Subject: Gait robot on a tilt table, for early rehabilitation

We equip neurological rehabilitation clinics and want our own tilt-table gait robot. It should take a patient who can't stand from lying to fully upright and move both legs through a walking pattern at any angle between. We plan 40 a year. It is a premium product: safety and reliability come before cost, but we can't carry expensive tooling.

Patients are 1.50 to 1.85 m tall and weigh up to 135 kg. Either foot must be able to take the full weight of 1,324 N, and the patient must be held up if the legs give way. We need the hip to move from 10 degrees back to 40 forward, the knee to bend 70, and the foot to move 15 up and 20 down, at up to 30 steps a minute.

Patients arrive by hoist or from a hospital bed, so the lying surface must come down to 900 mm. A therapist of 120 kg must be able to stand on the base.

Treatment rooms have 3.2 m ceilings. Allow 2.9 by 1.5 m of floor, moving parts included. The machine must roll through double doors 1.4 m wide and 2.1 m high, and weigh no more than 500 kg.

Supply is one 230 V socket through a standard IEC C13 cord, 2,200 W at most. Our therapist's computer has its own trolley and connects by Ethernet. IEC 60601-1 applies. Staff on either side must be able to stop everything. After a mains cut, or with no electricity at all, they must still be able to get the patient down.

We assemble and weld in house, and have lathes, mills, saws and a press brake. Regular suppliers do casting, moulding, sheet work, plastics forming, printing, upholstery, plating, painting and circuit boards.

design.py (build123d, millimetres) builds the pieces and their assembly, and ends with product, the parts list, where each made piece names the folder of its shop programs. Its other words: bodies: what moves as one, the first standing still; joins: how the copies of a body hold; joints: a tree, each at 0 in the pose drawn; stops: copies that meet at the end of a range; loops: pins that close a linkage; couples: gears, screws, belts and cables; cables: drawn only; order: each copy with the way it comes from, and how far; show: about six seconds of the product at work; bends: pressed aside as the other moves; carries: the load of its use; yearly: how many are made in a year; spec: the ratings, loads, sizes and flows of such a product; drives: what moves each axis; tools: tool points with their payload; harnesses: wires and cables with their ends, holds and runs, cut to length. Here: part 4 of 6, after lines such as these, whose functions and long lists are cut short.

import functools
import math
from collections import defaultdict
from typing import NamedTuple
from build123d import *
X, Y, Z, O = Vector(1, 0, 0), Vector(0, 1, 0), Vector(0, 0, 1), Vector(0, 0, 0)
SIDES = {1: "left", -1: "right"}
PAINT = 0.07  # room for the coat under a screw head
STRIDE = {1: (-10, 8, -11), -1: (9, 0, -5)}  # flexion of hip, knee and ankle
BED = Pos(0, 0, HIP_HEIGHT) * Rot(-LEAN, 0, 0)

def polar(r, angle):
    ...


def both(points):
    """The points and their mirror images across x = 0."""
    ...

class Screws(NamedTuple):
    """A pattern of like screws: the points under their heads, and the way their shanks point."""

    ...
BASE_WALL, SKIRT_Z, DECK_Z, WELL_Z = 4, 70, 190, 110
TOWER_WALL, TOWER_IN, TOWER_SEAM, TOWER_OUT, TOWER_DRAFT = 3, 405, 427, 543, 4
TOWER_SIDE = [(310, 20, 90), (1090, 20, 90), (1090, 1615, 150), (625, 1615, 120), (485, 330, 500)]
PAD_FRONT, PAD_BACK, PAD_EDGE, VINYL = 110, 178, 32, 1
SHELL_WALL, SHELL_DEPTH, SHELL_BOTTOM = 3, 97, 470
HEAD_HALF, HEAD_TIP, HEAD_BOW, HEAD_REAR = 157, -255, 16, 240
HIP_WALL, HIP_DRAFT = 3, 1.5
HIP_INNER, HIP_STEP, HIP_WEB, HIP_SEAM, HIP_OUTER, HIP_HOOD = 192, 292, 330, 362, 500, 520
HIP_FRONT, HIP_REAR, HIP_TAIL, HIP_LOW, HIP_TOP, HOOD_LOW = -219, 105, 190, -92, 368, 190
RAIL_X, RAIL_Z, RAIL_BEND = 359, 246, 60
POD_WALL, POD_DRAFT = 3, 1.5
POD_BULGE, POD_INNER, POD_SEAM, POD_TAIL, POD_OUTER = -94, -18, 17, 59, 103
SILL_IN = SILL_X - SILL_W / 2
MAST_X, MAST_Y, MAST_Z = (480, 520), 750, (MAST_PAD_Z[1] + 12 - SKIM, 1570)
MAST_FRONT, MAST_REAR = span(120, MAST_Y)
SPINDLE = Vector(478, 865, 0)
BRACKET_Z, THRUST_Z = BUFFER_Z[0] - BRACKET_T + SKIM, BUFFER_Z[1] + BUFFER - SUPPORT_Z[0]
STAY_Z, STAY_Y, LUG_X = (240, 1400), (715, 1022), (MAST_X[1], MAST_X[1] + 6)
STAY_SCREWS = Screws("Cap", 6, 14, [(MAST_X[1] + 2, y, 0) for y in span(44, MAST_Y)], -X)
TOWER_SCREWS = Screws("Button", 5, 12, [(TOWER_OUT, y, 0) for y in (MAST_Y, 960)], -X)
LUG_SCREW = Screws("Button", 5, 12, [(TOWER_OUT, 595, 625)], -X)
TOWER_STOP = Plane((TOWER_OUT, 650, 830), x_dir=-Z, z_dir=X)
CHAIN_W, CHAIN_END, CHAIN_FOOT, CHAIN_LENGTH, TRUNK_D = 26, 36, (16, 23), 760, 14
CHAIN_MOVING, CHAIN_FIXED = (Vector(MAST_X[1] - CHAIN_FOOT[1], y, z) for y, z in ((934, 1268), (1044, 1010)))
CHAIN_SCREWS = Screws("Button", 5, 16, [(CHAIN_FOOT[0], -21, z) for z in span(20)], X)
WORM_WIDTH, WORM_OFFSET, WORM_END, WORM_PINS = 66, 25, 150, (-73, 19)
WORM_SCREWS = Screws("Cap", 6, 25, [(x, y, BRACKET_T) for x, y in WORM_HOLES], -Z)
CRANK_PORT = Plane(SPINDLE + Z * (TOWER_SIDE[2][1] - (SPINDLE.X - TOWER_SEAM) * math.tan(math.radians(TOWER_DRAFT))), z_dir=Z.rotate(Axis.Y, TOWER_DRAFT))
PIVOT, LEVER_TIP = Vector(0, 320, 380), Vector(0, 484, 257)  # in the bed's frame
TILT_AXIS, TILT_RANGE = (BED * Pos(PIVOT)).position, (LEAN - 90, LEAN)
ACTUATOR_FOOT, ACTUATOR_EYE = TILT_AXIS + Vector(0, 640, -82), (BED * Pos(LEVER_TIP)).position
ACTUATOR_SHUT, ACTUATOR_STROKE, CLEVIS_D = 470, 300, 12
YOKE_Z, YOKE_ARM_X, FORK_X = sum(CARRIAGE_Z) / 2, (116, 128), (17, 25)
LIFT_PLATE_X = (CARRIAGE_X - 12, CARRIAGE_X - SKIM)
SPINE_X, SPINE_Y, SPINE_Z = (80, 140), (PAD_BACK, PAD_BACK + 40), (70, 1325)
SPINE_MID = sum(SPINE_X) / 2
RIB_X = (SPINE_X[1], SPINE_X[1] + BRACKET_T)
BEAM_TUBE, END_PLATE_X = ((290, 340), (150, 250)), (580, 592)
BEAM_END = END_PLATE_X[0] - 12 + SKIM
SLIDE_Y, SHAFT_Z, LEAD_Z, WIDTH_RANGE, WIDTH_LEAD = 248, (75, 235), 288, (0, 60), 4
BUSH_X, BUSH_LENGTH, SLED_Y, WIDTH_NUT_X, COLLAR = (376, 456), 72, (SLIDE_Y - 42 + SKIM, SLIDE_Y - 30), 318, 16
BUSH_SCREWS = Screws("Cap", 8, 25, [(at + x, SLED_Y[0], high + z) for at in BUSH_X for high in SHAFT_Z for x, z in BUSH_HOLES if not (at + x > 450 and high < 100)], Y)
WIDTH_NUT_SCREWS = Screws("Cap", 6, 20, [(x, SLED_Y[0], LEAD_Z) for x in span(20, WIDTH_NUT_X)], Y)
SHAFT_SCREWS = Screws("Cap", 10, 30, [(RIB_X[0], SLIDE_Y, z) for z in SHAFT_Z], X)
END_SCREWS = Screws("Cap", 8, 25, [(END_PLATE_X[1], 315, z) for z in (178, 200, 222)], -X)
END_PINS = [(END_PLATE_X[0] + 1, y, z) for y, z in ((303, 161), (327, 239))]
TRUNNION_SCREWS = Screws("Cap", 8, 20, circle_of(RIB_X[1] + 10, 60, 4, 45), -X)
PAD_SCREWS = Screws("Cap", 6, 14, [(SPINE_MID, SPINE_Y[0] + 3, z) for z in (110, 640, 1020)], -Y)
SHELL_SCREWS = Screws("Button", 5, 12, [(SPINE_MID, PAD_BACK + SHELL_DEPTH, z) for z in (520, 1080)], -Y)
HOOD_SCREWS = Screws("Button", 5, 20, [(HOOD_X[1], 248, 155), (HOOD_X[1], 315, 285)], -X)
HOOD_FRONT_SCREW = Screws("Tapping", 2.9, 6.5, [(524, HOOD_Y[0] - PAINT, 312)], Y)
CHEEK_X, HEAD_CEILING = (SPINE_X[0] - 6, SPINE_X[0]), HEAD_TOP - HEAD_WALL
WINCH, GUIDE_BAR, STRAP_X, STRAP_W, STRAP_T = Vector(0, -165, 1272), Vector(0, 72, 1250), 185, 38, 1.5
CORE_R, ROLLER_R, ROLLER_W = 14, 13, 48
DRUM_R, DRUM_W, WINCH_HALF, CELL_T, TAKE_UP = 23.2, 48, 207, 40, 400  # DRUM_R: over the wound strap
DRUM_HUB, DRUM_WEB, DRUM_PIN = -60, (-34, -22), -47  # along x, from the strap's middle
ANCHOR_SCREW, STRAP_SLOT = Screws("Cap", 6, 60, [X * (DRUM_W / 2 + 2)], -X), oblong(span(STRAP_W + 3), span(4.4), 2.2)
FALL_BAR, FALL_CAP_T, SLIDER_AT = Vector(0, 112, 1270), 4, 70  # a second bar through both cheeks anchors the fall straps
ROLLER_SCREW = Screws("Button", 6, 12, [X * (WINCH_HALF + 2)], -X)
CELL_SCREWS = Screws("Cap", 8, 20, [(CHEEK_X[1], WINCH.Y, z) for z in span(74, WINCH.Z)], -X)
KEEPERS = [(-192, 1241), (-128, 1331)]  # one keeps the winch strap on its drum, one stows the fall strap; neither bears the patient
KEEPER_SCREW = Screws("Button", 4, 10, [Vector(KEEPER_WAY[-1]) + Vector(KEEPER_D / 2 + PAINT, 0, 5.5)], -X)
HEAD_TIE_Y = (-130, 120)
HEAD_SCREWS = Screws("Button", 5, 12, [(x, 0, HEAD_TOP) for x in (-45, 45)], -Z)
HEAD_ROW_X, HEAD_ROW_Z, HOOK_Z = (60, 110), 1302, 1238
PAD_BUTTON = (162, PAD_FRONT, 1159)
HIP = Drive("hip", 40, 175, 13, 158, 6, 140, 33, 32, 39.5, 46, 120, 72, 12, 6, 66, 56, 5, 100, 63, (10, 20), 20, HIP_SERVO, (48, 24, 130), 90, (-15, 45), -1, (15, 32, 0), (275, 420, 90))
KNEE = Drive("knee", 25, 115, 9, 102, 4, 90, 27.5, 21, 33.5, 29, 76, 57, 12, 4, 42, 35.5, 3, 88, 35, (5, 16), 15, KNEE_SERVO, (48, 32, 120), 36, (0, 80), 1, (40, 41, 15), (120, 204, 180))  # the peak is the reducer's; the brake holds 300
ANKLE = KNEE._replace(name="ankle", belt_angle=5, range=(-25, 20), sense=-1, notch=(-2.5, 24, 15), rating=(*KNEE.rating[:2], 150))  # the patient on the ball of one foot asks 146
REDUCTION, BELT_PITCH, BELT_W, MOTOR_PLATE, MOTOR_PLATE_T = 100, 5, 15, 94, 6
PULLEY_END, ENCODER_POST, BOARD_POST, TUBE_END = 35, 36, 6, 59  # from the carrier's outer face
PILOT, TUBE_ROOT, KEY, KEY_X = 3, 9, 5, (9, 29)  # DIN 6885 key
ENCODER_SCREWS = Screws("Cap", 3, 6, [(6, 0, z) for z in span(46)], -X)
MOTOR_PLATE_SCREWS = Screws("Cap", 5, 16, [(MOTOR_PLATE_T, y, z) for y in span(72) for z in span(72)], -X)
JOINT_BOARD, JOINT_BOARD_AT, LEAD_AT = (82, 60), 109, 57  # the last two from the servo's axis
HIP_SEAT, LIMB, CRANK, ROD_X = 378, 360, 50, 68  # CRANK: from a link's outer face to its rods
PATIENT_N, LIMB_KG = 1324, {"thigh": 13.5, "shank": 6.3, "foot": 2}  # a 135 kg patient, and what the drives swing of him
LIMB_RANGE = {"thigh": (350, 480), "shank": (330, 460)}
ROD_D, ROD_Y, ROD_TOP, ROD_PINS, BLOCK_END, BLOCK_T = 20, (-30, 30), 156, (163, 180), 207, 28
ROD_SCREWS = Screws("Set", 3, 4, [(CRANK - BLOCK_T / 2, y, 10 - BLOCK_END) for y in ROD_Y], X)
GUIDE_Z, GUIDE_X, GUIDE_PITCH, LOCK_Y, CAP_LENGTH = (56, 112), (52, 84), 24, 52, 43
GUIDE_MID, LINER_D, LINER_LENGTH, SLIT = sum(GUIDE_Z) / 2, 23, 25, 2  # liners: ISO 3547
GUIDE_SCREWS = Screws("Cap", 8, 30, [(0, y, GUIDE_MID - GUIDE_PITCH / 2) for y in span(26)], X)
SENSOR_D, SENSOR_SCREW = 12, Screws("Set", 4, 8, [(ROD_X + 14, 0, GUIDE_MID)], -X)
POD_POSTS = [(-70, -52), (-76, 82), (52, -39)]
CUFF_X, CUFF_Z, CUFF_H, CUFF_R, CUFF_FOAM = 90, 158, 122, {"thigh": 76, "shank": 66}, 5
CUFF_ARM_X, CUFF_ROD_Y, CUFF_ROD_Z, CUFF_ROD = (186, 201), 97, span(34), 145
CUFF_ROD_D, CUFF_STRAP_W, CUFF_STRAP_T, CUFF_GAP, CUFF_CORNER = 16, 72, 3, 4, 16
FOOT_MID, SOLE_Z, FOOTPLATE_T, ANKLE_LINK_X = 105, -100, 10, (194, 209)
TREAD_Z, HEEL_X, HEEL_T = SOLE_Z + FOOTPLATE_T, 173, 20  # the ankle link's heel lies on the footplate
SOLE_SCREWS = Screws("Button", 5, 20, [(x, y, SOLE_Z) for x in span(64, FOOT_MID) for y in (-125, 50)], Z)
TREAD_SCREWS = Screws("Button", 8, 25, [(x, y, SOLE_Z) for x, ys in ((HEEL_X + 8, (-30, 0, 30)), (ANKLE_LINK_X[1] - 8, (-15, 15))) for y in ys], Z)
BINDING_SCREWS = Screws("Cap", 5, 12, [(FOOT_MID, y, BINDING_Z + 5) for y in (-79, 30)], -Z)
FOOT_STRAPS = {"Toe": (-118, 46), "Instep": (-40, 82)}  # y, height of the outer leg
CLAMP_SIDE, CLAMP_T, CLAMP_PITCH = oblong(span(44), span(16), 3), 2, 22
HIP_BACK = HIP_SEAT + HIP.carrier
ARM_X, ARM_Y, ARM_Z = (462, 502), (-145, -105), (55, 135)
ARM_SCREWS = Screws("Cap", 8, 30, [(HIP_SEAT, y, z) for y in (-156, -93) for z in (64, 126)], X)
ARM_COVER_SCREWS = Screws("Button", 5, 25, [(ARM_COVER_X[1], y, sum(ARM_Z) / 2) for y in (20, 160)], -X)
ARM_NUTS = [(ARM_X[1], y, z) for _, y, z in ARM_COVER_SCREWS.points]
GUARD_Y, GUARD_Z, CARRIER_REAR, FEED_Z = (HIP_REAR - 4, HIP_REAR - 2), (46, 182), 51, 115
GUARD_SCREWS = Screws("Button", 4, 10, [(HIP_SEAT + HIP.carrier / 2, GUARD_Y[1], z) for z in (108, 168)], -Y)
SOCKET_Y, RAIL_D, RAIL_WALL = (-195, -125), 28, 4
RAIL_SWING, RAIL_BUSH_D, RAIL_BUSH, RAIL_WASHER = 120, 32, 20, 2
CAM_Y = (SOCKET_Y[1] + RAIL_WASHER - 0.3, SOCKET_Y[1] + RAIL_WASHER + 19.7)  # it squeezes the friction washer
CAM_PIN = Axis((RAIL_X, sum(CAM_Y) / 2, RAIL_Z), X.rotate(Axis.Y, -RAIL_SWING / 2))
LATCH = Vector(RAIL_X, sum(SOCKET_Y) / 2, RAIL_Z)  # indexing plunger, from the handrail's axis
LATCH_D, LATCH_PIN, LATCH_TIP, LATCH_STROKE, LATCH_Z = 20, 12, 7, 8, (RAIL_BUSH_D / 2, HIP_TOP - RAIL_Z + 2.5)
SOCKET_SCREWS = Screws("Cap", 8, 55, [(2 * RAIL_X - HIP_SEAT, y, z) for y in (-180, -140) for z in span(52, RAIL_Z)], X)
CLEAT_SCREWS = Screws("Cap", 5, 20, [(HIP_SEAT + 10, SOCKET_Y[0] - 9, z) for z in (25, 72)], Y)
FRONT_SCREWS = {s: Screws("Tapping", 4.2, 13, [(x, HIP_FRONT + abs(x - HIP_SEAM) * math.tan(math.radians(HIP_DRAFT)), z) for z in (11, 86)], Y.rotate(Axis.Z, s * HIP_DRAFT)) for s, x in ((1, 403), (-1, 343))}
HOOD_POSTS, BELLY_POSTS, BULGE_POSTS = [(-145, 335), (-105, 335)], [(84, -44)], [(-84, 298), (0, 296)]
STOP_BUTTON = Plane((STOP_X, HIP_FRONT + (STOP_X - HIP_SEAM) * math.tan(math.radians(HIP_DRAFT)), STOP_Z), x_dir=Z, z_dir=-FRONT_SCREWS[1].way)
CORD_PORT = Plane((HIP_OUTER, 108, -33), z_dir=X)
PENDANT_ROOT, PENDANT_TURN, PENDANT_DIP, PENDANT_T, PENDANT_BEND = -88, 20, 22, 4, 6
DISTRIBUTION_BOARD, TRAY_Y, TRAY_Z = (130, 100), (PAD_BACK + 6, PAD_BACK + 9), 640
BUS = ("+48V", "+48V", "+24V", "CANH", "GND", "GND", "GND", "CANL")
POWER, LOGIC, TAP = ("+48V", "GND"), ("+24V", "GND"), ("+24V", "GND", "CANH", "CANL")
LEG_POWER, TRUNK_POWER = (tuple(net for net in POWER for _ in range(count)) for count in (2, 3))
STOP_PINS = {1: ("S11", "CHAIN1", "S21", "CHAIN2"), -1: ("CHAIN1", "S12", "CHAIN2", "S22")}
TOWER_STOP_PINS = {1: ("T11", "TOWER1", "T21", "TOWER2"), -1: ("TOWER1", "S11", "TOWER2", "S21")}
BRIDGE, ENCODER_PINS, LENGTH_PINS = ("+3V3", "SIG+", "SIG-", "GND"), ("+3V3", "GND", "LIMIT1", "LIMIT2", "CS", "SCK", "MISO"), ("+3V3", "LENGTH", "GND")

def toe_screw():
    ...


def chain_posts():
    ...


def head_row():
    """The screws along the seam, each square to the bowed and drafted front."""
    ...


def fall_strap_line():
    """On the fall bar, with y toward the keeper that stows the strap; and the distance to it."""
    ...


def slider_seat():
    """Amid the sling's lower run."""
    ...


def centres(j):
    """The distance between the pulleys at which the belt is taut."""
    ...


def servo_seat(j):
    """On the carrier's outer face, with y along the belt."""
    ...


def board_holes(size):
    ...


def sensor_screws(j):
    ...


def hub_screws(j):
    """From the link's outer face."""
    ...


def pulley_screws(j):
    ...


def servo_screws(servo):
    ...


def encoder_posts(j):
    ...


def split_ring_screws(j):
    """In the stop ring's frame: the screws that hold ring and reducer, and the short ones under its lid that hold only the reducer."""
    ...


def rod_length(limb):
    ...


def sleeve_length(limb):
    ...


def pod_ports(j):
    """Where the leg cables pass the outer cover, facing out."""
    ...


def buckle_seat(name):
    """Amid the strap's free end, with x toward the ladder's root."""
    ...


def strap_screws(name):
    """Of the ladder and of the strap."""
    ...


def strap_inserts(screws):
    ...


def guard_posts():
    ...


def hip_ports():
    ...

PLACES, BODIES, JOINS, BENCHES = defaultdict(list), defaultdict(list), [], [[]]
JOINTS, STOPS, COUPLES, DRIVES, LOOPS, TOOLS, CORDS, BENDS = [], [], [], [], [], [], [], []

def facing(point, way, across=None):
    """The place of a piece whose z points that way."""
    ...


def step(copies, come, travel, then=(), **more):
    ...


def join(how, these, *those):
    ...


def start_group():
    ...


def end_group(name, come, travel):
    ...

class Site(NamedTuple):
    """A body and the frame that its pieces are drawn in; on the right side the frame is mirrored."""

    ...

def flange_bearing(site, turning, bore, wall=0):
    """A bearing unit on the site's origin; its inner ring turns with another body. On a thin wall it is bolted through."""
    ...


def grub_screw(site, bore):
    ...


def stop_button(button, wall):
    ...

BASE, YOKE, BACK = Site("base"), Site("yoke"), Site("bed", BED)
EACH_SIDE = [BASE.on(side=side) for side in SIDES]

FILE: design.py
def lay_out_chain():
    stay, fixed, moving = BASE.on(at=Pos(Z * CHAIN_FIXED.Z)), BASE.on(at=Pos(CHAIN_FIXED)), YOKE.on(at=Pos(CHAIN_MOVING) * Rot(0, 0, 180))
    stay.fit("Chain stay", X, 30)
    stay.screw(STAY_SCREWS._replace(length=16).moved(X * 4))
    YOKE.standoffs(5, CHAIN_MOVING.X - CHAIN_FOOT[1] - LIFT_PLATE_X[1], chain_posts(), X)
    step(BASE.put("Energy chain") + fixed.put("Energy chain end") + moving.put("Energy chain end"), Y, 60)
    for end in (fixed, moving):
        end.screw(CHAIN_SCREWS)


def lay_out_tilt_drive():
    along = ACTUATOR_EYE - ACTUATOR_FOOT
    housing = Site("tilt actuator", facing(ACTUATOR_FOOT, along.normalized(), X.cross(along)))
    rod, out = housing.on("tilt rod", Pos(Z * along.length)), along.length - ACTUATOR_SHUT
    step(unit := housing.put("Tilt actuator housing") + rod.put("Tilt actuator rod"), Z, 100)
    for body, at in (("yoke", ACTUATOR_FOOT), ("bed", ACTUATOR_EYE)):
        pin = Site(body, facing(at, X, Z))
        pin.fit("Clevis pin", -Z, 55)
        pin.fit("E-clip", -X, 20, Pos(Z * (FORK_X[1] + 0.42)))
    YOKE.joint("actuator swing", "hinge", housing, ACTUATOR_FOOT, X)
    housing.joint("actuator stroke", "slide", rod, Z * 300, Z, range=[-out, ACTUATOR_STROKE - out])
    LOOPS.append({"between": ["tilt rod", "bed"], "at": ACTUATOR_EYE, "axis": X})
    DRIVES.append({"joint": "tilt", "by": unit, "rated": 1370, "peak": 1370, "speed": 3, "brake": True})  # on the shortest lever, 137; the brake is its self-locking screw
    return housing


def close_towers():
    for base in EACH_SIDE:
        base.standoffs(5, TOWER_OUT - TOWER_WALL - LUG_X[1], [(LUG_X[1], *LUG_SCREW.points[0][1:])], X)
        join("glue", base.fit(base.handed("tower cleat"), Z, 15, then=[X * 100]), ["Base cover-1"])
        start_group()
        shell = base.fit(base.handed("tower shell"), X, 30)
        stop_button(base.on(at=TOWER_STOP.location), TOWER_WALL)
        join("snap", base.fit("Blanking grommet", CRANK_PORT.z_dir, 10, CRANK_PORT.location), shell)
        end_group(base.handed("tower cover"), base.way(X), 150)
        for screws in (*(TOWER_SCREWS.moved(Z * z) for z in STAY_Z), LUG_SCREW, toe_screw()):
            base.screw(screws)
    top, turns = TOWER_SIDE[2][1] + 5, []
    for k, (x, r) in enumerate(((408, 38), (416, 44), (424, 50), (432, 44))):
        turns += [["base", (x + u, 745 + 16 * k + angle / 22, top + r + v), (-v, 0, u)] for angle in (-90, 0, 90, 180) for u, v in [polar(r, angle)]]
    CORDS.append({"d": 10, "finish": "black rubber", "through": [*turns, ["base", (432, 806, top), X]]})


def lay_out_back_frame():
    sides = [BACK.on(side=side) for side in SIDES]
    bearings = [YOKE.on(at=facing(TILT_AXIS + X * YOKE_ARM_X[0], -X, -Y), side=side) for side in SIDES]
    for bearing in bearings:
        flange_bearing(bearing, BACK, 40)
    start_group()
    beam, spines, cheeks = BACK.fit("Beam tube", Y, 30), [], []
    for back in sides:
        lever = back.fit("Tilt lever", X, 570, even=(X, sum(FORK_X) / 2))
        rib = back.fit(back.handed("beam rib"), X, 450)
        join("weld", beam, lever, rib, back.fit("Beam cap", X, 30, even=(X, (BEAM_END + END_PLATE_X[0]) / 2)))
        spines += back.fit("Spine tube", -Y, 60, even=(X, SPINE_MID))
        cheeks += back.fit("Head cheek", -X, 30, even=(X, sum(CHEEK_X) / 2))
        join("weld", spines[-1:], rib, cheeks[-1:])
        join("weld", cheeks[-1:], back.fit("Keeper boss", X, 30, *(Pos(0, *at) for at in KEEPERS), even=(Y, 0)))
    join("weld", spines, BACK.fit("Spine rung", -Y, 60, Pos(Z * 1080)), BACK.fit("Board tray", -Y, 30))
    join("weld", cheeks, BACK.fit("Head tie", Z, 30, *(Pos(Y * y) for y in HEAD_TIE_Y)), BACK.fit("Guide bar", X, 300, Pos(GUIDE_BAR), Pos(FALL_BAR)))
    end_group("Back frame", BACK.way(-Y), 300)
    for back, bearing in zip(sides, bearings):
        back.fit("Trunnion", X, 100, Pos(PIVOT), even=(Y, 0))
        back.screw(TRUNNION_SCREWS.moved(PIVOT))
        grub_screw(bearing.on("bed"), 40)
    YOKE.joint("tilt", "hinge", BACK, TILT_AXIS, X, range=TILT_RANGE)


def lay_out_width_drive():
    spindle = BACK.on("width screw", Pos(0, SLIDE_Y, LEAD_Z))
    drive = BACK.on(at=facing((RIB_X[1], SLIDE_Y, LEAD_Z), -X, Z))
    case, shaft = drive.put("Gear motor", Pos(Z * -WORM_WIDTH) * Rot(180, 0, 0)), drive.on(spindle.body).put("Gear motor shaft")
    step(case + shaft, X, 40)
    drive.screw(WORM_SCREWS, then=[X * -320])
    BACK.joint("width screw", "hinge", spindle, (RIB_X[1] + WORM_WIDTH / 2, SLIDE_Y, LEAD_Z), X)
    DRIVES.append({"joint": "left hip width", "by": case + shaft, "rated": 2500, "peak": 4000, "speed": 10, "brake": True})  # the brake is its self-locking screw
    for side, hand in SIDES.items():
        back, sled = BACK.on(side=side), BACK.on(f"{hand} hip unit", side=side)
        back.fit("Width shaft", X, 30, *(Pos(0, SLIDE_Y, z) for z in SHAFT_Z), even=(Y, 0))
        back.screw(SHAFT_SCREWS, then=[Z * -260])
        screw, nut = spindle.put(f"Width screw {hand}"), sled.put(f"Width nut {hand}", Pos(WIDTH_NUT_X, SLIDE_Y, LEAD_Z))
        step(screw + nut, back.way(X), 330)
        drive.on(spindle.body).pins("Spring pin 6x30", 30, [Z * WORM_PINS[side < 0]], X, shaft, screw, then=[Z * -2.5, X * 200] * (side < 0))

        def collar(x):
            ring = back.fit("Shaft collar", X, END_PLATE_X[1] - x + 20, Pos(x, SLIDE_Y, SHAFT_Z[1]))
            back.screw(Screws("Set", 8, 8, [(x, SLIDE_Y - 23, SHAFT_Z[1])], Y))
            return ring[0]

        inner = collar(BUSH_X[0] - (BUSH_LENGTH + COLLAR) / 2)
        bushes = sled.fit("Slide block", X, 270, *(Pos(x, SLIDE_Y, z) for z in SHAFT_Z for x in BUSH_X))
        outer = collar(BUSH_X[1] + WIDTH_RANGE[1] + (BUSH_LENGTH + COLLAR) / 2)
        plate = back.fit("End plate", X, 30, even=(X, sum(END_PLATE_X) / 2))
        back.screw(END_SCREWS)
        back.pins("Spring pin 10x20", 20, END_PINS, X, plate, [f"Beam cap-{1 + (side < 0)}"])
        join("press", back.fit("Screw bush", X, 30, facing((END_PLATE_X[0], SLIDE_Y, LEAD_Z), X)), plate)
        lay_out_hip_arm(sled)
        name = f"{hand} hip width"
        back.joint(name, "slide", sled, (BUSH_X[0], SLIDE_Y, SHAFT_Z[1]), X, range=WIDTH_RANGE)
        STOPS.extend({"joint": name, "at": end, "between": [bush, ring]} for end, bush, ring in zip(WIDTH_RANGE, bushes[2:], (inner, outer)))
        if side > 0:
            COUPLES.append({"follows": "width screw", "drive": name, "ratio": -360 / WIDTH_LEAD, "between": screw + nut, "unit": True})
        else:
            COUPLES.append({"follows": name, "drive": "width screw", "ratio": -WIDTH_LEAD / 360, "between": nut + screw, "unit": True})


def lay_out_winch():
    spindle = BACK.on("winch", Pos(WINCH))
    drive = BACK.on(at=facing(WINCH + X * (CHEEK_X[0] - CELL_T), X, Y))
    start_group()
    drive.fit("Load cell", Z, 30)
    case, hollow = drive.put("Winch motor"), drive.on("winch").put("Winch motor shaft")
    step(case + hollow, drive.way(-Z), 30)
    drive.screw(WORM_SCREWS)
    end_group("Winch drive", BACK.way(-Z), 130)
    BACK.screw(CELL_SCREWS)
    bearings = [BACK.on(at=facing(WINCH + X * CHEEK_X[1], X, Y), side=side) for side in SIDES]
    for bearing in bearings:
        flange_bearing(bearing, spindle, 20, CHEEK_X[1] - CHEEK_X[0])
    shaft = spindle.fit("Winch shaft", X, 340)
    drive.on("winch").pins("Spring pin 6x30", 30, [Z * WORM_PINS[0]], -X, hollow, shaft)
    for bearing in bearings:
        grub_screw(bearing.on("winch"), 20)
        end = spindle.on(at=Pos(X * STRAP_X), side=bearing.side)
        end.pins("Spring pin 6x26", 26, [X * DRUM_PIN], Y, end.fit("Winch drum", X, 50, even=(Y, 0)), shaft)
    BACK.joint("harness take-up", "hinge", spindle, WINCH, X, range=[0, round(math.degrees(TAKE_UP / DRUM_R))], after={"tilt": TILT_RANGE[1]})
    DRIVES.append({"joint": "harness take-up", "by": case + hollow, "rated": 35, "peak": 40, "speed": 52, "brake": True})


def close_head():
    start_group()
    cover = BACK.fit("Head bottom cover", Z, 30)
    join("glue", BACK.fit("Head lip", Y, 30), cover)
    end_group("Head bottom", BACK.way(-Z), 100)
    BACK.fit("Head top cover", Z, 90)
    for screws in (*head_row(), *(HEAD_SCREWS.moved(Y * y) for y in HEAD_TIE_Y)):
        BACK.screw(screws.moved(screws.way * -PAINT * (2 if screws.kind == "Tapping" else 1)))


def lay_out_straps():
    for side, hand in SIDES.items():
        back = BACK.on(side=side)
        spindle, hook = back.on("winch", Pos(WINCH + X * STRAP_X)), back.on(f"{hand} hook")
        bar = back.on(at=Pos(GUIDE_BAR))
        roller = bar.fit("Guide roller", X, 55, facing(X * (WINCH_HALF - 0.5), -X))  # it turns freely on the bar
        bar.fit("Roller washer", X, 10, facing(X * WINCH_HALF, X))
        bar.screw(ROLLER_SCREW)
        end = Vector(STRAP_X, GUIDE_BAR.Y + ROLLER_R + STRAP_T / 2, HOOK_Z)
        hung = Site(hook.body, Pos((BED * Pos(end)).position - Z * 3), side)
        coil, run, eye = spindle.put("Strap coil"), back.put("Winch strap", Pos(X * STRAP_X)), hung.put("Strap eye")  # one strap, drawn in three lengths
        BENCHES[-1].append({"put": coil + run + eye, "in_place": "wound"})
        spindle.fit("Roller washer", X, 10, facing(X * (DRUM_W / 2), X))
        join("tie", coil, spindle.screw(ANCHOR_SCREW))
        join("tie", run, roller)  # it only runs over the roller
        join("tie", eye, hung.fit("Harness hook", -Y, 40))  # wrapped round its bar and sewn shut
        sling, anchor = back.put("Safety strap", fall_strap_line()[0]), back.on(at=Pos(FALL_BAR))
        step(sling + back.put("Strap slider", slider_seat()), back.way(X), 60)
        anchor.fit("Fall bar cap", X, 10, facing(X * WINCH_HALF, X))
        anchor.screw(ROLLER_SCREW._replace(length=16, points=[X * (WINCH_HALF + FALL_CAP_T)]))
        keepers = [back.fit("Strap keeper", X, 100, Pos(0, *at), even=(Y, 0)) for at in KEEPERS]
        join("tie", sling, ["Guide bar-2"], keepers[1])
        for at in KEEPERS:
            back.screw(KEEPER_SCREW.moved(Vector(0, *at)))
        JOINTS.append({"name": f"{hand} hook", "type": "cord", "on": "bed", "moves": hook.body, "at": back.point(end), "axis": -Z, "range": [0, TAKE_UP + 1]})
        COUPLES.append({"follows": f"{hand} hook", "drive": "harness take-up", "ratio": math.radians(DRUM_R), "drum": coil[0]})  # the radius falls to 18 as the strap pays out
        CORDS.append({"d": 6, "finish": "#dcdcd0 fabric", "through": [["bed", back.point(end + Z * 10), back.way(-Z)], ["bed", back.point(end), back.way(-Z)], [hook.body, hung.point(Z * -4), -Z]]})  # the strap's hanging length
    release = [((-HEAD_HALF, -175, 1330), -X), ((-232, -160, 1270), (0, 0.6, -0.8)), ((-228, 10, 1195), Y), ((-WINCH_HALF - 6, GUIDE_BAR.Y, GUIDE_BAR.Z), X)]
    CORDS.append({"d": 8, "finish": "#dcdcd0 fabric", "through": [["bed", BACK.point(p), BACK.way(v)] for p, v in release]})


def close_back():
    start_group()
    board = BACK.fit("Pad board", Y, 30)
    BACK.fit("Pad insert", Y, 20, *(facing((x, PAD_BACK, z), -Y) for x, _, z in both(PAD_SCREWS.points)))
    foam, cover = BACK.fit("Pad foam", -Y, 30), BACK.fit("Pad cover", -Y, 90)
    join("glue", board, foam, cover)
    join("glue", BACK.fit("Pad button", -Y, 10, *(facing(p, -Y) for p in both([PAD_BUTTON]))), cover)
    end_group("Back pad", BACK.way(-Y), 100)
    BACK.screw(PAD_SCREWS._replace(points=both(PAD_SCREWS.points)))
    TOOLS.append({"on": board[0], "at": BACK.point((0, 0, 320)), "payload_kg": 92})  # trunk, head and arms of a 135 kg patient


def close_bed():
    posts = both([(x, SPINE_Y[1], z) for x, _, z in SHELL_SCREWS.points])
    for k in (0, 1):
        BACK.rivet_nuts(5, posts[2 * k : 2 * k + 2], -Y, [f"Spine tube-{k + 1}"])
    BACK.standoffs(5, PAD_BACK + SHELL_DEPTH - SHELL_WALL - SPINE_Y[1], posts, Y)
    BACK.fit("Back shell", Y, 60)
    BACK.screw(SHELL_SCREWS._replace(points=both(SHELL_SCREWS.points)))
    for side in SIDES:
        back = BACK.on(side=side)
        back.fit(back.handed("beam hood"), X, 380)
        back.screw(HOOD_SCREWS)
        back.screw(HOOD_FRONT_SCREW)


SEAT = {"hip": HIP_SEAT, "knee": HIP_SEAT - HIP.link + CRANK - ROD_X}
SEAT["ankle"] = SEAT["knee"] - KNEE.link + CRANK - ROD_X
MODULES = {}  # the sites and electric copies of each leg joint, by side and name


def mount_board(site, name, size):
    """A board on four standoffs, over the site's origin."""
    site.standoffs(3, BOARD_POST, board_holes(size), Z)
    board = site.fit(name, Z, 8, Pos(Z * BOARD_POST), even=(Y, 0))
    site.screw(Screws("Cap", 3, 6, board_holes(size), -Z).moved(Z * (BOARD_POST + 1.6)))
    return board[0]


def lay_out_drive(unit, j, moves, angle):
    """Builds a joint on its carrier, and gives the site of what it turns."""

    def own(piece):
        return "Hip " + piece.lower() if j is HIP else piece

    name, title = f"{SIDES[unit.side]} {j.name}", j.name.title()
    out, belt_line = unit.on(moves, Rot(j.sense * angle, 0, 0)), unit.on(at=Rot(j.belt_angle, 0, 0))
    fast, seat = belt_line.on(f"{name} input"), unit.on(at=servo_seat(j))
    rotor, bridge = seat.on(f"{name} rotor"), Pos(X * (j.carrier + ENCODER_POST))
    carrier = unit.fit(f"{title} carrier", X, 30, even=(X, j.carrier / 2))
    ring = unit.on(at=Rot(j.sense * j.notch[0], 0, 0))
    housing, output, shaft = (site.put(f"{title} reducer {part}", even=(Z, 0)) for site, part in ((ring, "housing"), (out, "output"), (fast, "input shaft")))
    step(housing + output + shaft, unit.way(-X), 50)
    long_screws, short_screws = split_ring_screws(j)

    def stop_ring():
        ring.fit(f"{title} stop ring", -X, 60, even=(Z, 0))
        ring.screw(long_screws)

    if j is HIP:
        stop_ring()
    else:
        ring.screw(short_screws)
    out.fit(own("Stop dog"), -X, 30, even=(Z, 0))
    sensor = out.fit(f"{title} torque flange", -X, 50, even=(Z, 0))
    out.screw(sensor_screws(j))
    if j is not HIP:
        stop_ring()  # its lid shuts the dog in
    pulley = fast.fit(f"{title} reducer pulley", X, 30, even=(Z, 0))
    fast.screw(pulley_screws(j))
    join("glue", out.fit(own("Cable tube"), X, 100, facing(X * (-j.face - TUBE_ROOT), X)), sensor)
    board = mount_board(seat.on(at=facing(Y * -JOINT_BOARD_AT, X, Y)), "Joint board", JOINT_BOARD)
    seat.fit("Motor plate", X, 30, even=(Z, 0))
    seat.screw(MOTOR_PLATE_SCREWS)
    servo = seat.put(j.servo.name, even=(Z, 0)) + rotor.put(j.servo.name + " shaft", even=(Z, 0))
    step(servo, unit.way(-X), 60)
    seat.screw(servo_screws(j.servo))
    rotor.fit("Servo key", Y, 8, even=(Z, 0))
    pinion = rotor.fit(f"{title} servo pulley", X, 30, even=(Z, 0))
    rotor.screw(Screws("Set", 4, 5, [(13, j.servo.shaft / 2 + 7, 0)], -Y))
    belt = belt_line.lay(f"{title} belt", "wound", Pos(X * j.carrier), even=(Z, 0))
    unit.on(at=Pos(X * j.carrier)).standoffs(3, ENCODER_POST, encoder_posts(j), X)
    unit.fit(own("Encoder bracket"), X, 30, bridge, even=(Y, 0))
    unit.on(at=bridge).screw(Screws("Cap", 3, 8, encoder_posts(j), -X).moved(X * 3))
    encoder = unit.put("Joint encoder", bridge, even=(Y, 0)) + out.put("Joint encoder hub", bridge, even=(Y, 0))
    step(encoder, unit.way(X), 30)
    unit.on(at=bridge).screw(ENCODER_SCREWS)
    out.on(at=bridge).screw(Screws("Set", 3, 4, [(18.5, 0, -10)], Z))
    unit.joint(name, "hinge", out, X * -10, X * (j.sense * unit.side), range=[end - angle for end in j.range])
    unit.joint(fast.body, "hinge", fast, X * 10, X * (j.sense * unit.side))
    seat.joint(rotor.body, "hinge", rotor, X * -10, X * (j.sense * unit.side))
    COUPLES.append({"follows": fast.body, "drive": name, "ratio": -REDUCTION, "between": shaft + output, "unit": True})
    COUPLES.append({"follows": rotor.body, "drive": fast.body, "between": pinion + pulley, "belt": belt[0]})
    DRIVES.append({"joint": name, "by": servo, "rated": j.rating[0], "peak": j.rating[1], "speed": j.rating[2], "brake": True})
    MODULES[unit.side, j.name] = {"site": unit, "out": out, "carrier": carrier[0], "board": board, "servo": servo[0], "sensor": sensor[0], "encoder": encoder[0], "ports": [], "open": {}}
    wire_drive(j, MODULES[unit.side, j.name])
    return out


def grommets(unit, j, ports, cover, names):
    for port, name in zip(ports, names):
        grommet = unit.fit(name, port.z_dir, 10, port.location)
        join("snap", grommet, cover)
        MODULES[unit.side, j.name]["ports"].append({"by": grommet[0], "at": unit.point(port.origin - port.z_dir * 1.5), "along": unit.way(port.z_dir)})


def lay_out_hip_arm(unit):
    start_group()
    sled = unit.fit("Arm sled", Y, 30, even=(Y, sum(SLED_Y) / 2))
    tube, stub, foot = (unit.fit(name, come, 30, even=(Z, sum(ARM_Z) / 2)) for name, come in (("Arm tube", -Y), ("Arm stub", -Y), ("Arm foot", -X)))
    join("weld", tube, sled, stub)
    join("weld", stub, foot)
    unit.rivet_nuts(5, ARM_NUTS, -X, tube)
    end_group(unit.handed("hip arm"), unit.way(-Y), 60)
    unit.screw(BUSH_SCREWS)
    unit.screw(WIDTH_NUT_SCREWS)


def lay_out_cuff(unit, j, limb):
    title, length = limb.title(), SEAT[j.name] - CUFF_ARM_X[1]
    middle = unit.on(at=Pos(X * -SEAT[j.name]))
    unit.fit(f"{title} cuff bracket", -X, 30, even=(Y, 0))
    start_group()
    middle.fit("Cuff arm", -X, 20, even=(X, sum(CUFF_ARM_X) / 2))
    middle.fit("Cuff rod", -X, 20, *(Pos(CUFF_ARM_X[1], CUFF_ROD_Y, CUFF_Z + z) for z in CUFF_ROD_Z), even=(Z, 0))
    middle.screw(Screws("Set", 6, 10, [(sum(CUFF_ARM_X) / 2, CUFF_ROD_Y + 17, CUFF_Z + z) for z in CUFF_ROD_Z], -Y))
    end_group(unit.handed(f"{limb} cuff arm"), unit.way(-X), 60)
    unit.screw(GUIDE_SCREWS._replace(length=round(length + 48, -1)).moved(Vector(CUFF_ARM_X[0] - SEAT[j.name], 0, GUIDE_PITCH)))
    cuff = middle.on(at=Pos(CUFF_X, 0, CUFF_Z))
    shell = cuff.fit(f"{title} cuff shell", -X, 62)
    points = [(0, CUFF_ROD_Y + 18, z) for z in CUFF_ROD_Z]
    join("press", cuff.fit("Cuff insert", Y, 12, *(facing(p, Y) for p in points)), shell)
    cuff.screw(Screws("Set", 6, 10, points, -Y))
    pad, strap = cuff.lay(f"{title} cuff pad", "wound"), cuff.lay(f"{title} cuff strap", "threaded", even=(Z, 0))
    join("glue", pad, shell)
    join("sew", strap, pad)
    TOOLS.append({"on": shell[0], "at": cuff.point(O), "payload_kg": LIMB_KG[limb]})
    join("linked", cuff.lay("Strap loop", "threaded", Rot(0, 0, 215) * Pos(X * (CUFF_R[limb] + CUFF_STRAP_T + 0.3)), even=(Y, 0)), strap)

def lay_out_limb(out, above, limb, j, moves, angle):
    """The cranked link with its rods, and the housing that slides on them."""
    hand, title = SIDES[out.side], limb.title()
    link = out.on(at=Pos(X * -above.link))
    start_group()
    holder = link.fit(f"{title} link", -X, 26, even=(Y, 0))
    rods = link.fit(f"{title} rod", -Z, 50, *(Pos(CRANK, y, -ROD_TOP) for y in ROD_Y))
    for rod, y in zip(rods, ROD_Y):
        link.pins("Spring pin 4x28", BLOCK_T, [(CRANK, y, -z) for z in ROD_PINS], X, holder, [rod])
    link.screw(ROD_SCREWS)
    sleeve = link.fit(f"{title} stop sleeve", -Z, 240, Pos(CRANK, ROD_Y[1], -BLOCK_END - sleeve_length(limb)))
    join("glue", sleeve, holder)
    end_group(link.handed(f"{limb} bar"), link.way(-X), 100)
    link.screw(hub_screws(above), then=[X * -10, Y * -300])

    unit = link.on(f"{hand} {j.name} unit", Pos(CRANK - ROD_X, 0, -LIMB))
    start_group()
    turned = lay_out_drive(unit, j, moves, angle)
    start_group()
    guide = unit.fit("Guide block", Z, 70, even=(Z, GUIDE_MID))
    join("press", [unit.fit("Slide liner", way, 27, facing((ROD_X, ROD_Y[0], z), -way))[0] for z, way in zip(GUIDE_Z, (-Z, Z))], guide)
    sensor = unit.fit("Length sensor", Z, 60, Pos(ROD_X, 0, GUIDE_Z[0]))
    unit.screw(SENSOR_SCREW)
    end_group(unit.handed(f"{j.name} guide"), unit.way(Z), 70)
    unit.screw(GUIDE_SCREWS)
    lock = unit.on(at=Pos(GUIDE_X[1], LOCK_Y, GUIDE_MID))  # drawn shut; the lever swings out through the window
    step(lock.put("Length lock stud", even=(Z, 0)) + lock.put("Length lock lever", even=(Z, 0)), unit.way(X), 35)
    wire_length_sensor(j, MODULES[unit.side, j.name], sensor[0])
    MODULES[unit.side, j.name]["open"] = {"after": guide[0]}  # its cables are plugged in on the bench
    for which, seat, face, way in (("outer", j.carrier, POD_OUTER, X), ("inner", 0, POD_INNER, -X)):
        unit.standoffs(4, abs(face - seat) - POD_WALL, [(seat, *p) for p in POD_POSTS], way)
        cover = unit.fit(unit.handed(f"{j.name} {which} cover"), way, 110)
        unit.screw(Screws("Button", 4, 10, [(face + way.X * PAINT, *p) for p in POD_POSTS], -way))
        if way == X:
            grommets(unit, j, pod_ports(j), cover, ["Grommet", "Cord grommet"] * (j is KNEE) + ["Wide grommet"])
    lay_out_cuff(unit, j, limb)
    end_group(unit.handed(f"{j.name} unit"), unit.way(-Z), 200)
    ends = [Vector(CRANK, y, -ROD_TOP - rod_length(limb)) for y in ROD_Y]
    caps = link.fit("Rod cap", -Z, 50, *(facing(p, -Z) for p in ends))
    link.screw(Screws("Button", 8, 55, ends, Z).moved(Z * -CAP_LENGTH))
    name, travel = f"{hand} {limb} length", [length - LIMB for length in LIMB_RANGE[limb]]
    link.joint(name, "slide", unit, (CRANK, ROD_Y[1], GUIDE_MID - LIMB), -Z, range=travel, holds_by=[guide[0], rods[1]])
    STOPS.extend({"joint": name, "at": end, "between": [guide[0], stop]} for end, stop in zip(travel, (sleeve[0], caps[1])))
    return turned


def lay_out_foot(out):
    foot = out.on(at=Pos(X * -SEAT["ankle"]))
    foot.fit("Ankle link", -X, 20, even=(Y, 0))
    foot.screw(hub_screws(ANKLE).moved(X * ANKLE_LINK_X[1]))
    plate = foot.fit("Footplate", -Z, 20, even=(Z, SOLE_Z + FOOTPLATE_T / 2))
    foot.screw(TREAD_SCREWS)
    foot.fit("Foot damper", Z, 20, even=(X, FOOT_MID))
    foot.fit("Sole plate", Z, 20, even=(X, FOOT_MID))
    foot.screw(SOLE_SCREWS)
    start_group()
    binding = foot.fit("Foot binding", Z, 20, even=(X, FOOT_MID))
    for name, (y, _) in FOOT_STRAPS.items():
        for screws in strap_screws(name):
            join("press", foot.fit("Binding insert", -screws.way, 12, *(facing(p, -screws.way) for p in strap_inserts(screws))), binding)
        strap = foot.fit(f"{name} strap", Z, 60, even=(Y, y))
        buckle = foot.put("Ratchet buckle", buckle_seat(name).location, even=(Y, 0))
        step(buckle + foot.put(f"{name} ladder", even=(Y, y)), foot.way(-X), 20)
        join("sew", buckle, strap)
        for screws in strap_screws(name):
            x, _, z = screws.points[0]
            foot.fit("Strap clamp", -screws.way, 10, Pos(Vector(x, y, z) + screws.way * (CLAMP_T / 2)))
            foot.screw(screws)
    end_group(foot.handed("binding"), foot.way(Z), 20)
    foot.screw(BINDING_SCREWS, singly=True)
    TOOLS.append({"on": plate[0], "at": foot.point((FOOT_MID, 0, TREAD_Z)), "payload_kg": LIMB_KG["foot"]})


def lay_out_handrail(unit):
    """With its latch pulled it swings up and out about its own root, so that the patient can be hoisted in; shut, it latches by itself."""
    name = f"{SIDES[unit.side]} handrail"
    swung, carrier = unit.on(name), MODULES[unit.side, "hip"]["carrier"]
    front, rear = (facing((RAIL_X, y, RAIL_Z), way) for y, way in zip(SOCKET_Y, (-Y, Y)))
    start_group()
    rail = swung.fit(unit.handed("handrail"), -Y, 30)
    BENCHES[-1].append({"put": (grip := swung.put(unit.handed("rail grip"))), "along": rail[0]})
    join("glue", rail, grip, swung.fit("Rail collar", Y, 150, facing((RAIL_X, HIP_FRONT - 0.6, RAIL_Z), -Y)))
    ring = swung.on(at=front * Pos(Z * 0.04))
    ring.fit("Rail ring", -Z, 120, even=(Y, 0))
    ring.screw(Screws("Set", 8, 8, [(-RAIL_D / 2 - 8, 0, COLLAR / 2)], X))
    start_group()
    socket = unit.fit("Rail socket", Y, 30, even=(X, RAIL_X))
    join("press", [unit.on(at=end).fit("Rail bush", Z, 25, Pos(Z * -RAIL_BUSH))[0] for end in (front, rear)], socket)
    join("glue", washer := unit.fit("Rail friction washer", Y, 10, rear), socket)
    end_group(unit.handed("rail socket"), unit.way(Y), 110)
    cam = swung.fit("Rail cam", Y, 30, even=(Y, sum(CAM_Y) / 2))
    swung.pins("Spring pin 10x45", 45, [CAM_PIN.position - CAM_PIN.direction * 5.5], -CAM_PIN.direction, cam, rail)
    latch = unit.on(f"{SIDES[unit.side]} rail latch")
    barrel, pin = unit.put("Rail latch barrel", Pos(LATCH)), latch.put("Rail latch pin", Pos(LATCH))
    step(barrel + pin, unit.way(Z), 35)
    end_group(unit.handed("handrail"), unit.way(-X), 90)
    unit.screw(SOCKET_SCREWS, then=[X * -20, Y * -150])
    unit.joint(name, "hinge", swung, (RAIL_X, sum(SOCKET_Y) / 2, RAIL_Z), Y * unit.side, range=[0, RAIL_SWING], holds_by=washer + cam, after={latch.body: LATCH_STROKE})
    unit.joint(latch.body, "slide", latch, LATCH + Z * 30, Z, range=[0, LATCH_STROKE], holds_by=barrel + pin)
    STOPS.extend({"joint": name, "at": end, "between": [cam[0], carrier]} for end in (0, RAIL_SWING))


def lay_out_leg(side):
    hand, (hip, knee, ankle) = SIDES[side], STRIDE[side]
    unit = BACK.on(f"{hand} hip unit", side=side)
    start_group()
    out = lay_out_drive(unit.on(at=Pos(X * HIP_SEAT)), HIP, f"{hand} thigh", hip)
    end_group(unit.handed("hip drive"), unit.way(-X), 90)
    unit.screw(ARM_SCREWS)
    unit.fit("Shell cleat", -Y, 20, even=(Z, 48.5))
    unit.screw(CLEAT_SCREWS)
    lay_out_handrail(unit)
    unit.standoffs(GUARD_SCREWS.d, GUARD_Y[0] - CARRIER_REAR, guard_posts(), Y, then=[X * -100])
    unit.standoffs(5, HIP_HOOD - HIP_WALL - HIP_BACK, [(HIP_BACK, *p) for p in HOOD_POSTS], X)
    unit.standoffs(5, HIP_OUTER - HIP_WALL - HIP_BACK, [(HIP_BACK, *p) for p in BELLY_POSTS], X)
    unit.standoffs(5, HIP_SEAT - HIP_WALL - HIP_INNER, [(HIP_SEAT, *p) for p in BULGE_POSTS], -X)
    unit.fit(unit.handed("hip inner shell"), -X, 175)
    unit.screw(FRONT_SCREWS[-1])
    unit.screw(Screws("Button", 5, 12, [(HIP_INNER, *p) for p in BULGE_POSTS], X))
    out = lay_out_limb(out, HIP, "thigh", KNEE, f"{hand} shank", knee)
    lay_out_foot(lay_out_limb(out, KNEE, "shank", ANKLE, f"{hand} foot", ankle))
    BENCHES.append([])  # these steps follow the wiring
    start_group()
    shell = unit.fit(unit.handed("hip outer shell"), X, 30)
    stop_button(unit.on(at=STOP_BUTTON.location), HIP_WALL)
    end_group(unit.handed("hip shell"), unit.way(X), 170)
    grommets(unit, HIP, [*hip_ports(), CORD_PORT], shell, ("Grommet", "Cord grommet", "Cord grommet" if side > 0 else "Blanking grommet"))
    closing = BENCHES.pop()
    wire_leg(unit)
    BENCHES[-1] += closing
    unit.screw(FRONT_SCREWS[1])
    unit.fit("Belt guard", Y, 8, even=(Y, sum(GUARD_Y) / 2), then=[X * -20, Z * 250])
    unit.screw(GUARD_SCREWS, then=[X * -20, Z * 300])
    if side > 0:
        bracket = unit.fit("Pendant bracket", X, 20)
    unit.screw(Screws("Button", 5, 12 + PENDANT_T * (side > 0), [(HIP_HOOD + PENDANT_T * (side > 0), *p) for p in HOOD_POSTS], -X))
    unit.screw(Screws("Button", 5, 12, [(HIP_OUTER, *p) for p in BELLY_POSTS], -X))
    if side > 0:
        pendant = unit.on(at=PENDANT_PLACE)
        magnet = pendant.fit("Pendant magnet", Z, 20)
        step(case := pendant.put("Pendant") + pendant.put("Pendant keys"), pendant.way(Z), 20)
        join("glue", magnet, case[:1])
        join("magnet", magnet, bracket)
    unit.fit(unit.handed("arm cover"), X, 70)
    unit.screw(ARM_COVER_SCREWS)


PENDANT_PLACE = Pos(HIP_HOOD + PENDANT_T + PENDANT_BEND, PENDANT_ROOT, 368) * Rot(0, 0, -PENDANT_TURN) * facing((-PENDANT_BEND, 70, 0), X, Y) * Rot(0, 0, -PENDANT_DIP)


# ---------------------------------------------------------------- Wiring
# 230 V 9.5 A: inlet with switch, fuses and filter, then the medical supply. Inlet, supply and frame each have an earth stud.
# 48 V 40 A: supply, backup unit with its battery, main switch and breaker, two contactors in series, brake chopper, controller board.
#   There the lift motors (5 A each) have a 15 A fuse and the tilt actuator (7 A) one of 10 A. The trunk goes on to the distribution board:
#   30 A for each leg, 10 A for width motor (5 A) and winch (3 A). Each joint board has 15 A for its servo (hip 14 A, knee 9 A, ankle 7 A,
#   each for part of a step) and 20 A for the cable to the joints below. The legs work in turn, and stand while the bed moves.
#   Every motor has its own CANopen drive, which works its brake and reads its encoder.
# 24 V 5 A: converter behind the main switch; boards, brakes and safety relay; fan and gateway behind 1 A, pendant behind 0.5 A.
# The backup unit tells the controller of a mains cut or a low battery. The battery bears the whole bus while the legs come to rest, and then
#   works every axis from the pendant, so the patient is laid flat and let down. With no power at all the hand cranks do it: first the tilt,
#   then both lift screws together through the ports on the towers (10 N m against the slipping brakes), then the hip width.
# Torque flanges, joint encoders, limit switches and length sensors go to their joint board, the load cell to the distribution board.
# The four stop buttons, on hips and towers, lie in series in both channels of the safety relay, which drops both contactors. The reset button
#   arms it again, through their mirror contacts. The therapist's computer stands on a trolley of its own and plugs into the gateway.

HARNESSES = []
COLOURS = {"+48V": "red", "GND": "black", "+24V": "orange", "RAW24": "orange", "+3V3": "red", "CANH": "yellow", "CANL": "green", "L": "brown", "N": "blue", "PE": "green-yellow"}
SIGNAL_COLOURS = ("white", "grey", "violet", "pink", "blue", "brown", "yellow", "green")
AMPS = {"hip": 14, "knee": 9, "ankle": 7, "gear motor": 5, "tilt": 7, "winch": 3, "trunk": 40}  # from the 48 V rail, at rated load
TRUNK_WIRES = {1: ("AWG20", 4), 6: ("AWG20", 4)}  # pin: size, amps
CUT_LENGTHS = {  # free lengths from each plug or hold to the next; dressed wires are cut to their way
    "Gateway lead": (145,),
    "Left lift lead": (245, 445),
    "Right lift lead": (245, 490, 248, 248, 190),
    "Left stop lead": (240, 218, 415, 265, 525),
    "Right stop lead": (240, 218, 415, 265, 425, 245, 225, 190),
    "Trunk": (115, 150, 140, 260, 225, 318, 318, 250, CHAIN_LENGTH + CHAIN_END, 185, 195, 375, 435, 390, 165, 150),
    "Width motor lead": (175, 140),
    "Winch lead": (415, 330, 125),
    "Load cell lead": (235, 315, 330, 170),
    **{f"{j.name} servo lead": (145,) for j in (HIP, KNEE, ANKLE)},
    **{f"{j.name} torque lead": (260 if j is HIP else 230,) for j in (HIP, KNEE, ANKLE)},
    **{f"{j.name} encoder lead": (150 if j is HIP else 125,) for j in (HIP, KNEE, ANKLE)},
    "knee length lead": (145,),
    "ankle length lead": (165,),
    "hip feed": (120, 150, 160, 285, 480, 120, 115, 305),
    "thigh cable": (110, 170, 395, 95),
    "thigh bus cable": (135, 185, 415, 90),
    "shank cable": (100, 135, 580, 80, 115),
    "Pendant cord": (505, 32, 230),
    "Mains cord": (2620,),
}


def bus_wires(first, second, load):
    heavy = {pin: ("AWG18", AMPS[load] / 2) for pin in (1, 2, 5, 6)} | {pin: ("AWG22", 0.5) for pin in (3, 7)}
    return wires(first, second, BUS, heavy)


def leg_wires(first, second, net, *joints):
    return fused(wires(first, second, LEG_POWER, size="AWG14" if HIP in joints else "AWG16", amps=sum(AMPS[j.name] for j in joints) / 2), net)


def tap_cable(first, second, amps):
    return {"kind": "4x0.34 twisted robot cable", "d": 4.8, "from": first, "to": second, "cores": [[net, str(k), str(k), COLOURS[net], amps if k < 3 else 0.1] for k, net in enumerate(TAP, 1)]}


def fused(rows, net, end=0, rail="+48V"):
    """On the board at one end, the rail behind a fuse has a name of its own."""
    return [[">".join((net, rail)[:: 1 - 2 * end]), *row[1:]] if row[0] == rail else row for row in rows]


def wires(first, second, nets, heavy=(), size="AWG26", amps=0.1, kind="silicone"):
    rows = []
    for pin, net in enumerate(nets, 1):
        gauge, current = heavy[pin] if pin in heavy else (size, amps)
        if net:
            rows.append([net, f"{first}.{pin}", f"{second}.{pin}", f"{gauge} {COLOURS.get(net, SIGNAL_COLOURS[(pin - 1) % 8])} {kind}".strip(), current])
    return rows


def harness(name, ends, runs, rows, holds=None, side=0, **more):
    """Laid after the last step so far. The two CAN wires run as a twisted pair."""
    lengths, laid = iter(CUT_LENGTHS.get(name, ())), []
    for run in runs:
        run = run if isinstance(run, dict) else {"via": run}
        laid.append({**run, "via": [word for stop in run["via"][:-1] for word in ([stop, next(lengths, 0)] if isinstance(stop, str) else [stop])] + run["via"][-1:]})
    pair = [row for row in rows if row[0].startswith("CAN")]
    for high, low in zip(pair[::2], pair[1::2]):
        cores = [[net, a.split(".")[1], b.split(".")[1], COLOURS[net], amps] for net, a, b, _, amps in (high, low)]
        more.setdefault("cables", []).append({"kind": "2x0.14 twisted robot cable", "d": 2.8, "from": high[1].split(".")[0], "to": high[2].split(".")[0], "cores": cores})
    title = f"{SIDES[side]} {name}".capitalize() if side else name
    HARNESSES.append({"name": title, "after": BENCHES[-1][-1]["put"][-1], "ends": ends, "holds": holds or {}, "runs": laid, "wires": [row for row in rows if row not in pair], **more})


def plug(board, ref, **more):
    return {"board": board, "ref": ref, **more}


def like_plug(board, ref, **more):
    return plug(board, ref, keyed="all sockets of its kind have the same pin order", **more)


def bus_plug(board, ref, **more):
    return like_plug(board, ref, amps=8.5, **more)


def braided(*via):
    return {"via": list(via), "cover": "braid"}


def wire_drive(j, module):
    unit, board = module["site"], module["board"]
    seat, top = unit.on(at=servo_seat(j)), j.carrier + ENCODER_POST + 16
    line, at = unit.on(at=Rot(j.belt_angle, 0, 0)), centres(j) - JOINT_BOARD_AT
    ends = {"servo": seat.end(module["servo"], "lead", (-52, -LEAD_AT, 0), X, Z), "board": bus_plug(board, "J3")}
    harness(f"{j.name} servo lead", ends, [["servo", *seat.via((30, -54, 0), (48, -67, 0)), "board"]], fused(bus_wires("servo", "board", j.name), "SERVO48", 1), side=unit.side)
    ends = {"flange": module["out"].end(module["sensor"], "lead", X * (-j.face - 9), X, Z, pitch=1), "board": plug(board, "J5", fitted_in_place=True)}
    way = line.via((top, 0, 0), (top + 22, 14, 0), *([(76, 50, 0), (56, at - 32, 0)] if j is HIP else [(88, 45, 0), (68, at - 28, 0)]))
    harness(f"{j.name} torque lead", ends, [{"via": ["flange", *way, "board"], "cover": "twisted"}], wires("flange", "board", BRIDGE, size="AWG30", amps=0.01, kind="PTFE"), side=unit.side)
    ends = {"encoder": line.end(module["encoder"], "lead", (top, 8, -10), X, Y, pitch=0.8), "board": plug(board, "J4")}
    way = line.via((top + 19, 20, -10), *([(76, 55, -9), (58, at - 24, -4)] if j is HIP else [(86, 50, -8), (66, at - 20, -3)]))
    harness(f"{j.name} encoder lead", ends, [["encoder", *way, "board"]], wires("encoder", "board", ENCODER_PINS, size="AWG30", amps=0.03, kind="PTFE"), side=unit.side)


def wire_length_sensor(j, module, sensor):
    unit, socket = module["site"], Vector(0, *polar(centres(j) - JOINT_BOARD_AT - 34, j.belt_angle))
    ends = {"sensor": unit.end(sensor, "lead", (ROD_X, 0, GUIDE_Z[0]), -Z, Y, pitch=0.8), "board": plug(module["board"], "J9")}
    way = unit.via((ROD_X + 12, 2, 40), (92, 30, 38), socket + Vector(80, 14, 6), socket + Vector(50, 4, 2))  # round the outside of the rod
    harness(f"{j.name} length lead", ends, [["sensor", *way, "board"]], wires("sensor", "board", LENGTH_PINS, size="AWG30", amps=0.03, kind="PTFE"), side=unit.side)


def wire_leg(unit):
    side, hand = unit.side, SIDES[unit.side]
    hip, knee, ankle = (MODULES[side, j.name] for j in (HIP, KNEE, ANKLE))
    (inlet, outlet), (bus_in, bus_out) = ("J1", "J2"), ("J7", "J8")[::side]
    back, button, arm = BACK.on(side=side), unit.on(at=STOP_BUTTON.location), f"Arm tube-{1 + (side < 0)}"
    holds = {
        "tray": back.tie("Board tray-1", (62, TRAY_Y[1], 525), Y, Z, 10),
        "pad": back.tie("Pad board-1", (258, PAD_BACK, 430), Y, Vector(0.6, 0, -0.8), 10),
        "arm": unit.tie(arm, (ARM_X[0], 84, FEED_Z), -X, Y, 10),
    }
    ends = {
        "power": like_plug("Distribution board-1", "J3" if side > 0 else "J4"),
        "bus": like_plug("Distribution board-1", "J10" if side > 0 else "J11"),
        "chain": plug("Distribution board-1", "J5" if side > 0 else "J6", keyed="by length and label"),
        "hip": plug(hip["board"], inlet),
        "hip bus": like_plug(hip["board"], bus_in),
        "button": button.end(f"Emergency stop contacts-{1 + (side < 0)}", "ferrule", (12, 0, -47), -Z, Y, pitch=6),
    }
    runs = [
        ["power", *back.via((48, 246, 588), (58, 208, 552)), "tray"],
        ["bus", *back.via((62, 240, 622), (66, 212, 565)), "tray"],
        ["chain", *back.via((70, 228, 640), (72, 204, 570)), "tray"],
        braided("tray", *back.via((66, 212, 478), (100, 229, 456), (160, 222, 458), (222, 192, 460)), "pad", *back.via((305, 186, 365), (335, 172, 270), (385, 180, 150), (440, 165, 116), (452, 118, FEED_Z)), "arm"),
        ["arm", *unit.via((456, 40, 132), (456, 2, 140)), "hip"],
        ["arm", *unit.via((452, 40, 116), (446, 2, 120)), "hip bus"],
        {"via": ["arm", *unit.via((462, 20, 118), (452, -60, 132), (440, -100, 182), (436, -135, 165)), "button"], "cover": "sleeve"},
    ]
    rows = leg_wires("power", "hip", hand.upper() + "48", HIP, KNEE, ANKLE) + wires("chain", "button", STOP_PINS[side], size="AWG24")
    harness("hip feed", ends, runs, rows, holds, side, cables=[tap_cable("bus", "hip bus", 1.6)])

    def plugs(upper, out, lower, into, kind=""):
        end = plug if out == outlet else like_plug
        return {"upper" + kind: end(upper["board"], out, **upper["open"]), "lower" + kind: end(lower["board"], into, **lower["open"])}

    above, below = hip["site"], knee["site"]
    power, bus = (unit.tie(arm, (ARM_X[0], y, 72), -X, -Z, d) for y, d in ((56, 7), (82, 5)))
    way = [*above.via((72, 26, 140), (72, 52, 112)), "arm", *above.via((74, 54, -10)), "out", *above.via((70, 57, -130), (76, 150, -128)), *below.via((86, 200, 190), (76, 140, 160)), "in", *below.via((72, 114, 92), (66, 96, 62))]
    harness("thigh cable", plugs(hip, outlet, knee, inlet), [braided("upper", *way, "lower")], leg_wires("upper", "lower", "ONWARD48", KNEE, ANKLE), {"arm": power, "out": hip["ports"][0], "in": knee["ports"][0]}, side)
    way = [*above.via((62, 18, 112), (64, 62, 106)), "arm", *above.via((66, 82, 10), (46, 48, -56)), "out", *above.via((42, 58, -134), (50, 150, -132)), *below.via((60, 185, 205), (68, 112, 170)), "in", *below.via((72, 90, 92), (58, 72, 66))]
    harness("thigh bus cable", plugs(hip, bus_out, knee, bus_in), [["upper", *way, "lower"]], [], {"arm": bus, "out": hip["ports"][1], "in": knee["ports"][1]}, side, cables=[tap_cable("upper", "lower", 1.1)])
    above, below = knee["site"], ankle["site"]
    runs = [
        ["upper", *above.via((72, 98, 54), (76, 128, 72)), "out"],
        ["upper bus", *above.via((66, 80, 44), (86, 104, 56), (78, 134, 76)), "out"],
        braided("out", *below.via((92, 270, 360), (84, 305, 240), (76, 268, 85)), "in"),
        ["in", *below.via((74, 122, 24)), "lower"],
        ["in", *below.via((80, 125, 30), (72, 92, 20)), "lower bus"],
    ]
    ends = plugs(knee, outlet, ankle, inlet) | plugs(knee, bus_out, ankle, bus_in, " bus")
    harness("shank cable", ends, runs, leg_wires("upper", "lower", "ONWARD48", ANKLE), {"out": knee["ports"][2], "in": ankle["ports"][0]}, side, cables=[tap_cable("upper bus", "lower bus", 0.6)])
    if side > 0:
        ends = {"pendant": unit.on(at=PENDANT_PLACE).end("Pendant-1", "mould", (70, 0, 7), X), "hip": plug(hip["board"], "J6")}
        loop = unit.via((622, 66, 300), (641, 66, 177), (626, 72, 28), (582, 92, -38))
        runs = [{"via": ["pendant", *loop, "bare"], "cover": "white conduit 10"}, ["bare", "shell", *unit.via((466, 100, -20), (452, 45, 35), (440, 6, 96)), "hip"]]
        cord = tap_cable("pendant", "hip", 0.1)
        cord["cores"] = fused(cord["cores"], "FUSED", 1, "+24V")
        harness("Pendant cord", ends, runs, [], {"bare": {"at": unit.point(CORD_PORT.origin + X * 30), "along": X}, "shell": hip["ports"][2]}, cables=[cord])


def wire_back():
    board = "Distribution board-1"
    ends = {"motor": BACK.end("Gear motor-3", "lead", (RIB_X[1] + WORM_WIDTH / 2, 238, LEAD_Z + WORM_END), Z, X), "board": bus_plug(board, "J7")}
    holds = {"spine": BACK.tie("Spine tube-1", (SPINE_MID, SPINE_Y[1], 560), Y, X, 7)}
    harness("Width motor lead", ends, [["motor", *BACK.via((175, 234, 525)), "spine", *BACK.via((65, 240, 565), (30, 246, 590)), "board"]], fused(bus_wires("motor", "board", "gear motor"), "AUX48", 1), holds)
    for name, copy, at, ref, x, d, rows in (
        ("Winch lead", "Winch motor-1", WINCH + Vector(0, WORM_END, WORM_OFFSET), "J8", 14, 7, fused(bus_wires("unit", "board", "winch"), "AUX48", 1)),
        ("Load cell lead", "Load cell-1", WINCH + Vector(CHEEK_X[0] - CELL_T / 2, 34, 0), "J9", 40, 3, wires("unit", "board", BRIDGE, amps=0.01)),
    ):
        ends = {"unit": BACK.end(copy, "lead", at, Y, X), "board": bus_plug(board, ref) if d > 3 else plug(board, ref)}
        holds = {"rung": BACK.tie("Spine rung-1", (x, SPINE_Y[1], 1092), Y, Z, d), "tray": BACK.tie("Board tray-1", (x, TRAY_Y[1], 775), Y, Z, d)}
        if d == 3:
            holds["cheek"] = BACK.tie("Head cheek-1", (CHEEK_X[0], 90, 1295), -X, Y, d)
        way = ["unit", "cheek" if d == 3 else BACK.point((x, 100, 1290)), *BACK.via((x, 205, 1260), (x, 222, 1170)), "rung", *BACK.via((x, 208, 930)), "tray"]
        harness(name, ends, [{"via": way, "cover": "braid" if d > 3 else "twisted"}, ["tray", *BACK.via((x, 232, 705) if d > 3 else (10, 248, 700)), "board"]], rows, holds)


def wire_towers():
    board = "Controller board-1"
    for k, base in enumerate(EACH_SIDE, 1):
        ends = {"motor": base.end(f"Gear motor-{k}", "lead", (SPINDLE.X + WORM_OFFSET - 28, 965, BRACKET_Z - WORM_WIDTH / 2), -X, Y), "board": bus_plug(board, f"J{6 + k}")}
        holds = {"sill": base.tie(f"Base sill-{k}", (SILL_IN, 1060, 148), -X, Y, 7, [Y * -80, Z * -120])}  # up between two floor joists
        way = ["motor", *base.via((445, 965, 285), (440, 968, 220), (442, 995, 165)), "sill", *base.via((440, 1170, 148), (436, 1240, 146), (434, 1270, 185))]
        if base.side < 0:
            holds |= {name: BASE.tie("Base cover-1", (x, 1208, DECK_Z), Z, X, 7) for name, x in (("near", -240), ("middle", 0), ("far", 240))}
            way += [*BASE.via((-415, 1245, 222), (-340, 1208, 204)), "near", "middle", "far", *BASE.via((290, 1235, 240))]
        else:
            way += BASE.via((410, 1268, 235), (340, 1275, 268))
        harness(f"{SIDES[base.side]} lift lead".capitalize(), ends, [braided(*way, "board")], fused(bus_wires("motor", "board", "gear motor"), "LIFT48", 1), holds)
        wire_tower_stop(base, k)


def wire_tower_stop(base, k):
    button, middle = base.on(at=TOWER_STOP.location), sum(MAST_X) / 2
    ends = {"button": button.end(f"Emergency stop contacts-{2 + k}", "ferrule", (12, 0, -47), -Z, Y, pitch=6), "board": plug("Controller board-1", f"J{10 + k}", keyed="by length and label")}
    holds = {name: base.tie(f"Mast-{k}", (middle, MAST_FRONT, z), -Y, -Z, 4) for name, z in (("high", 650), ("low", 440))}
    holds |= {name: base.tie(f"Base sill-{k}", (SILL_IN, y, 125), -X, Y, 4) for name, y in (("front", 800), ("rear", 1060))}
    way = ["button", *base.via((445, 655, 792), (455, 672, 722)), "high", "low", *base.via((470, 680, 350), (440, 684, 270), (440, 700, 170), (446, 745, 128)), "front", "rear", *base.via((430, 1095, 150), (428, 1170, 152), (422, 1235, 156), (418, 1262, 190))]
    if base.side < 0:
        holds |= {name: BASE.tie("Base cover-1", (x, 1230, DECK_Z), Z, X, 4) for name, x in (("near", -270), ("middle", -30), ("far", 190))}
        way += [*BASE.via((-402, 1262, 216), (-340, 1232, 204)), "near", "middle", "far", *BASE.via((240, 1250, 225), (260, 1290, 280))]
    else:
        way += BASE.via((400, 1262, 216), (300, 1255, 235), (266, 1280, 300))
    harness(f"{SIDES[base.side]} stop lead".capitalize(), ends, [{"via": [*way, "board"], "cover": "sleeve"}], wires("button", "board", TOWER_STOP_PINS[base.side], size="AWG24"), holds)
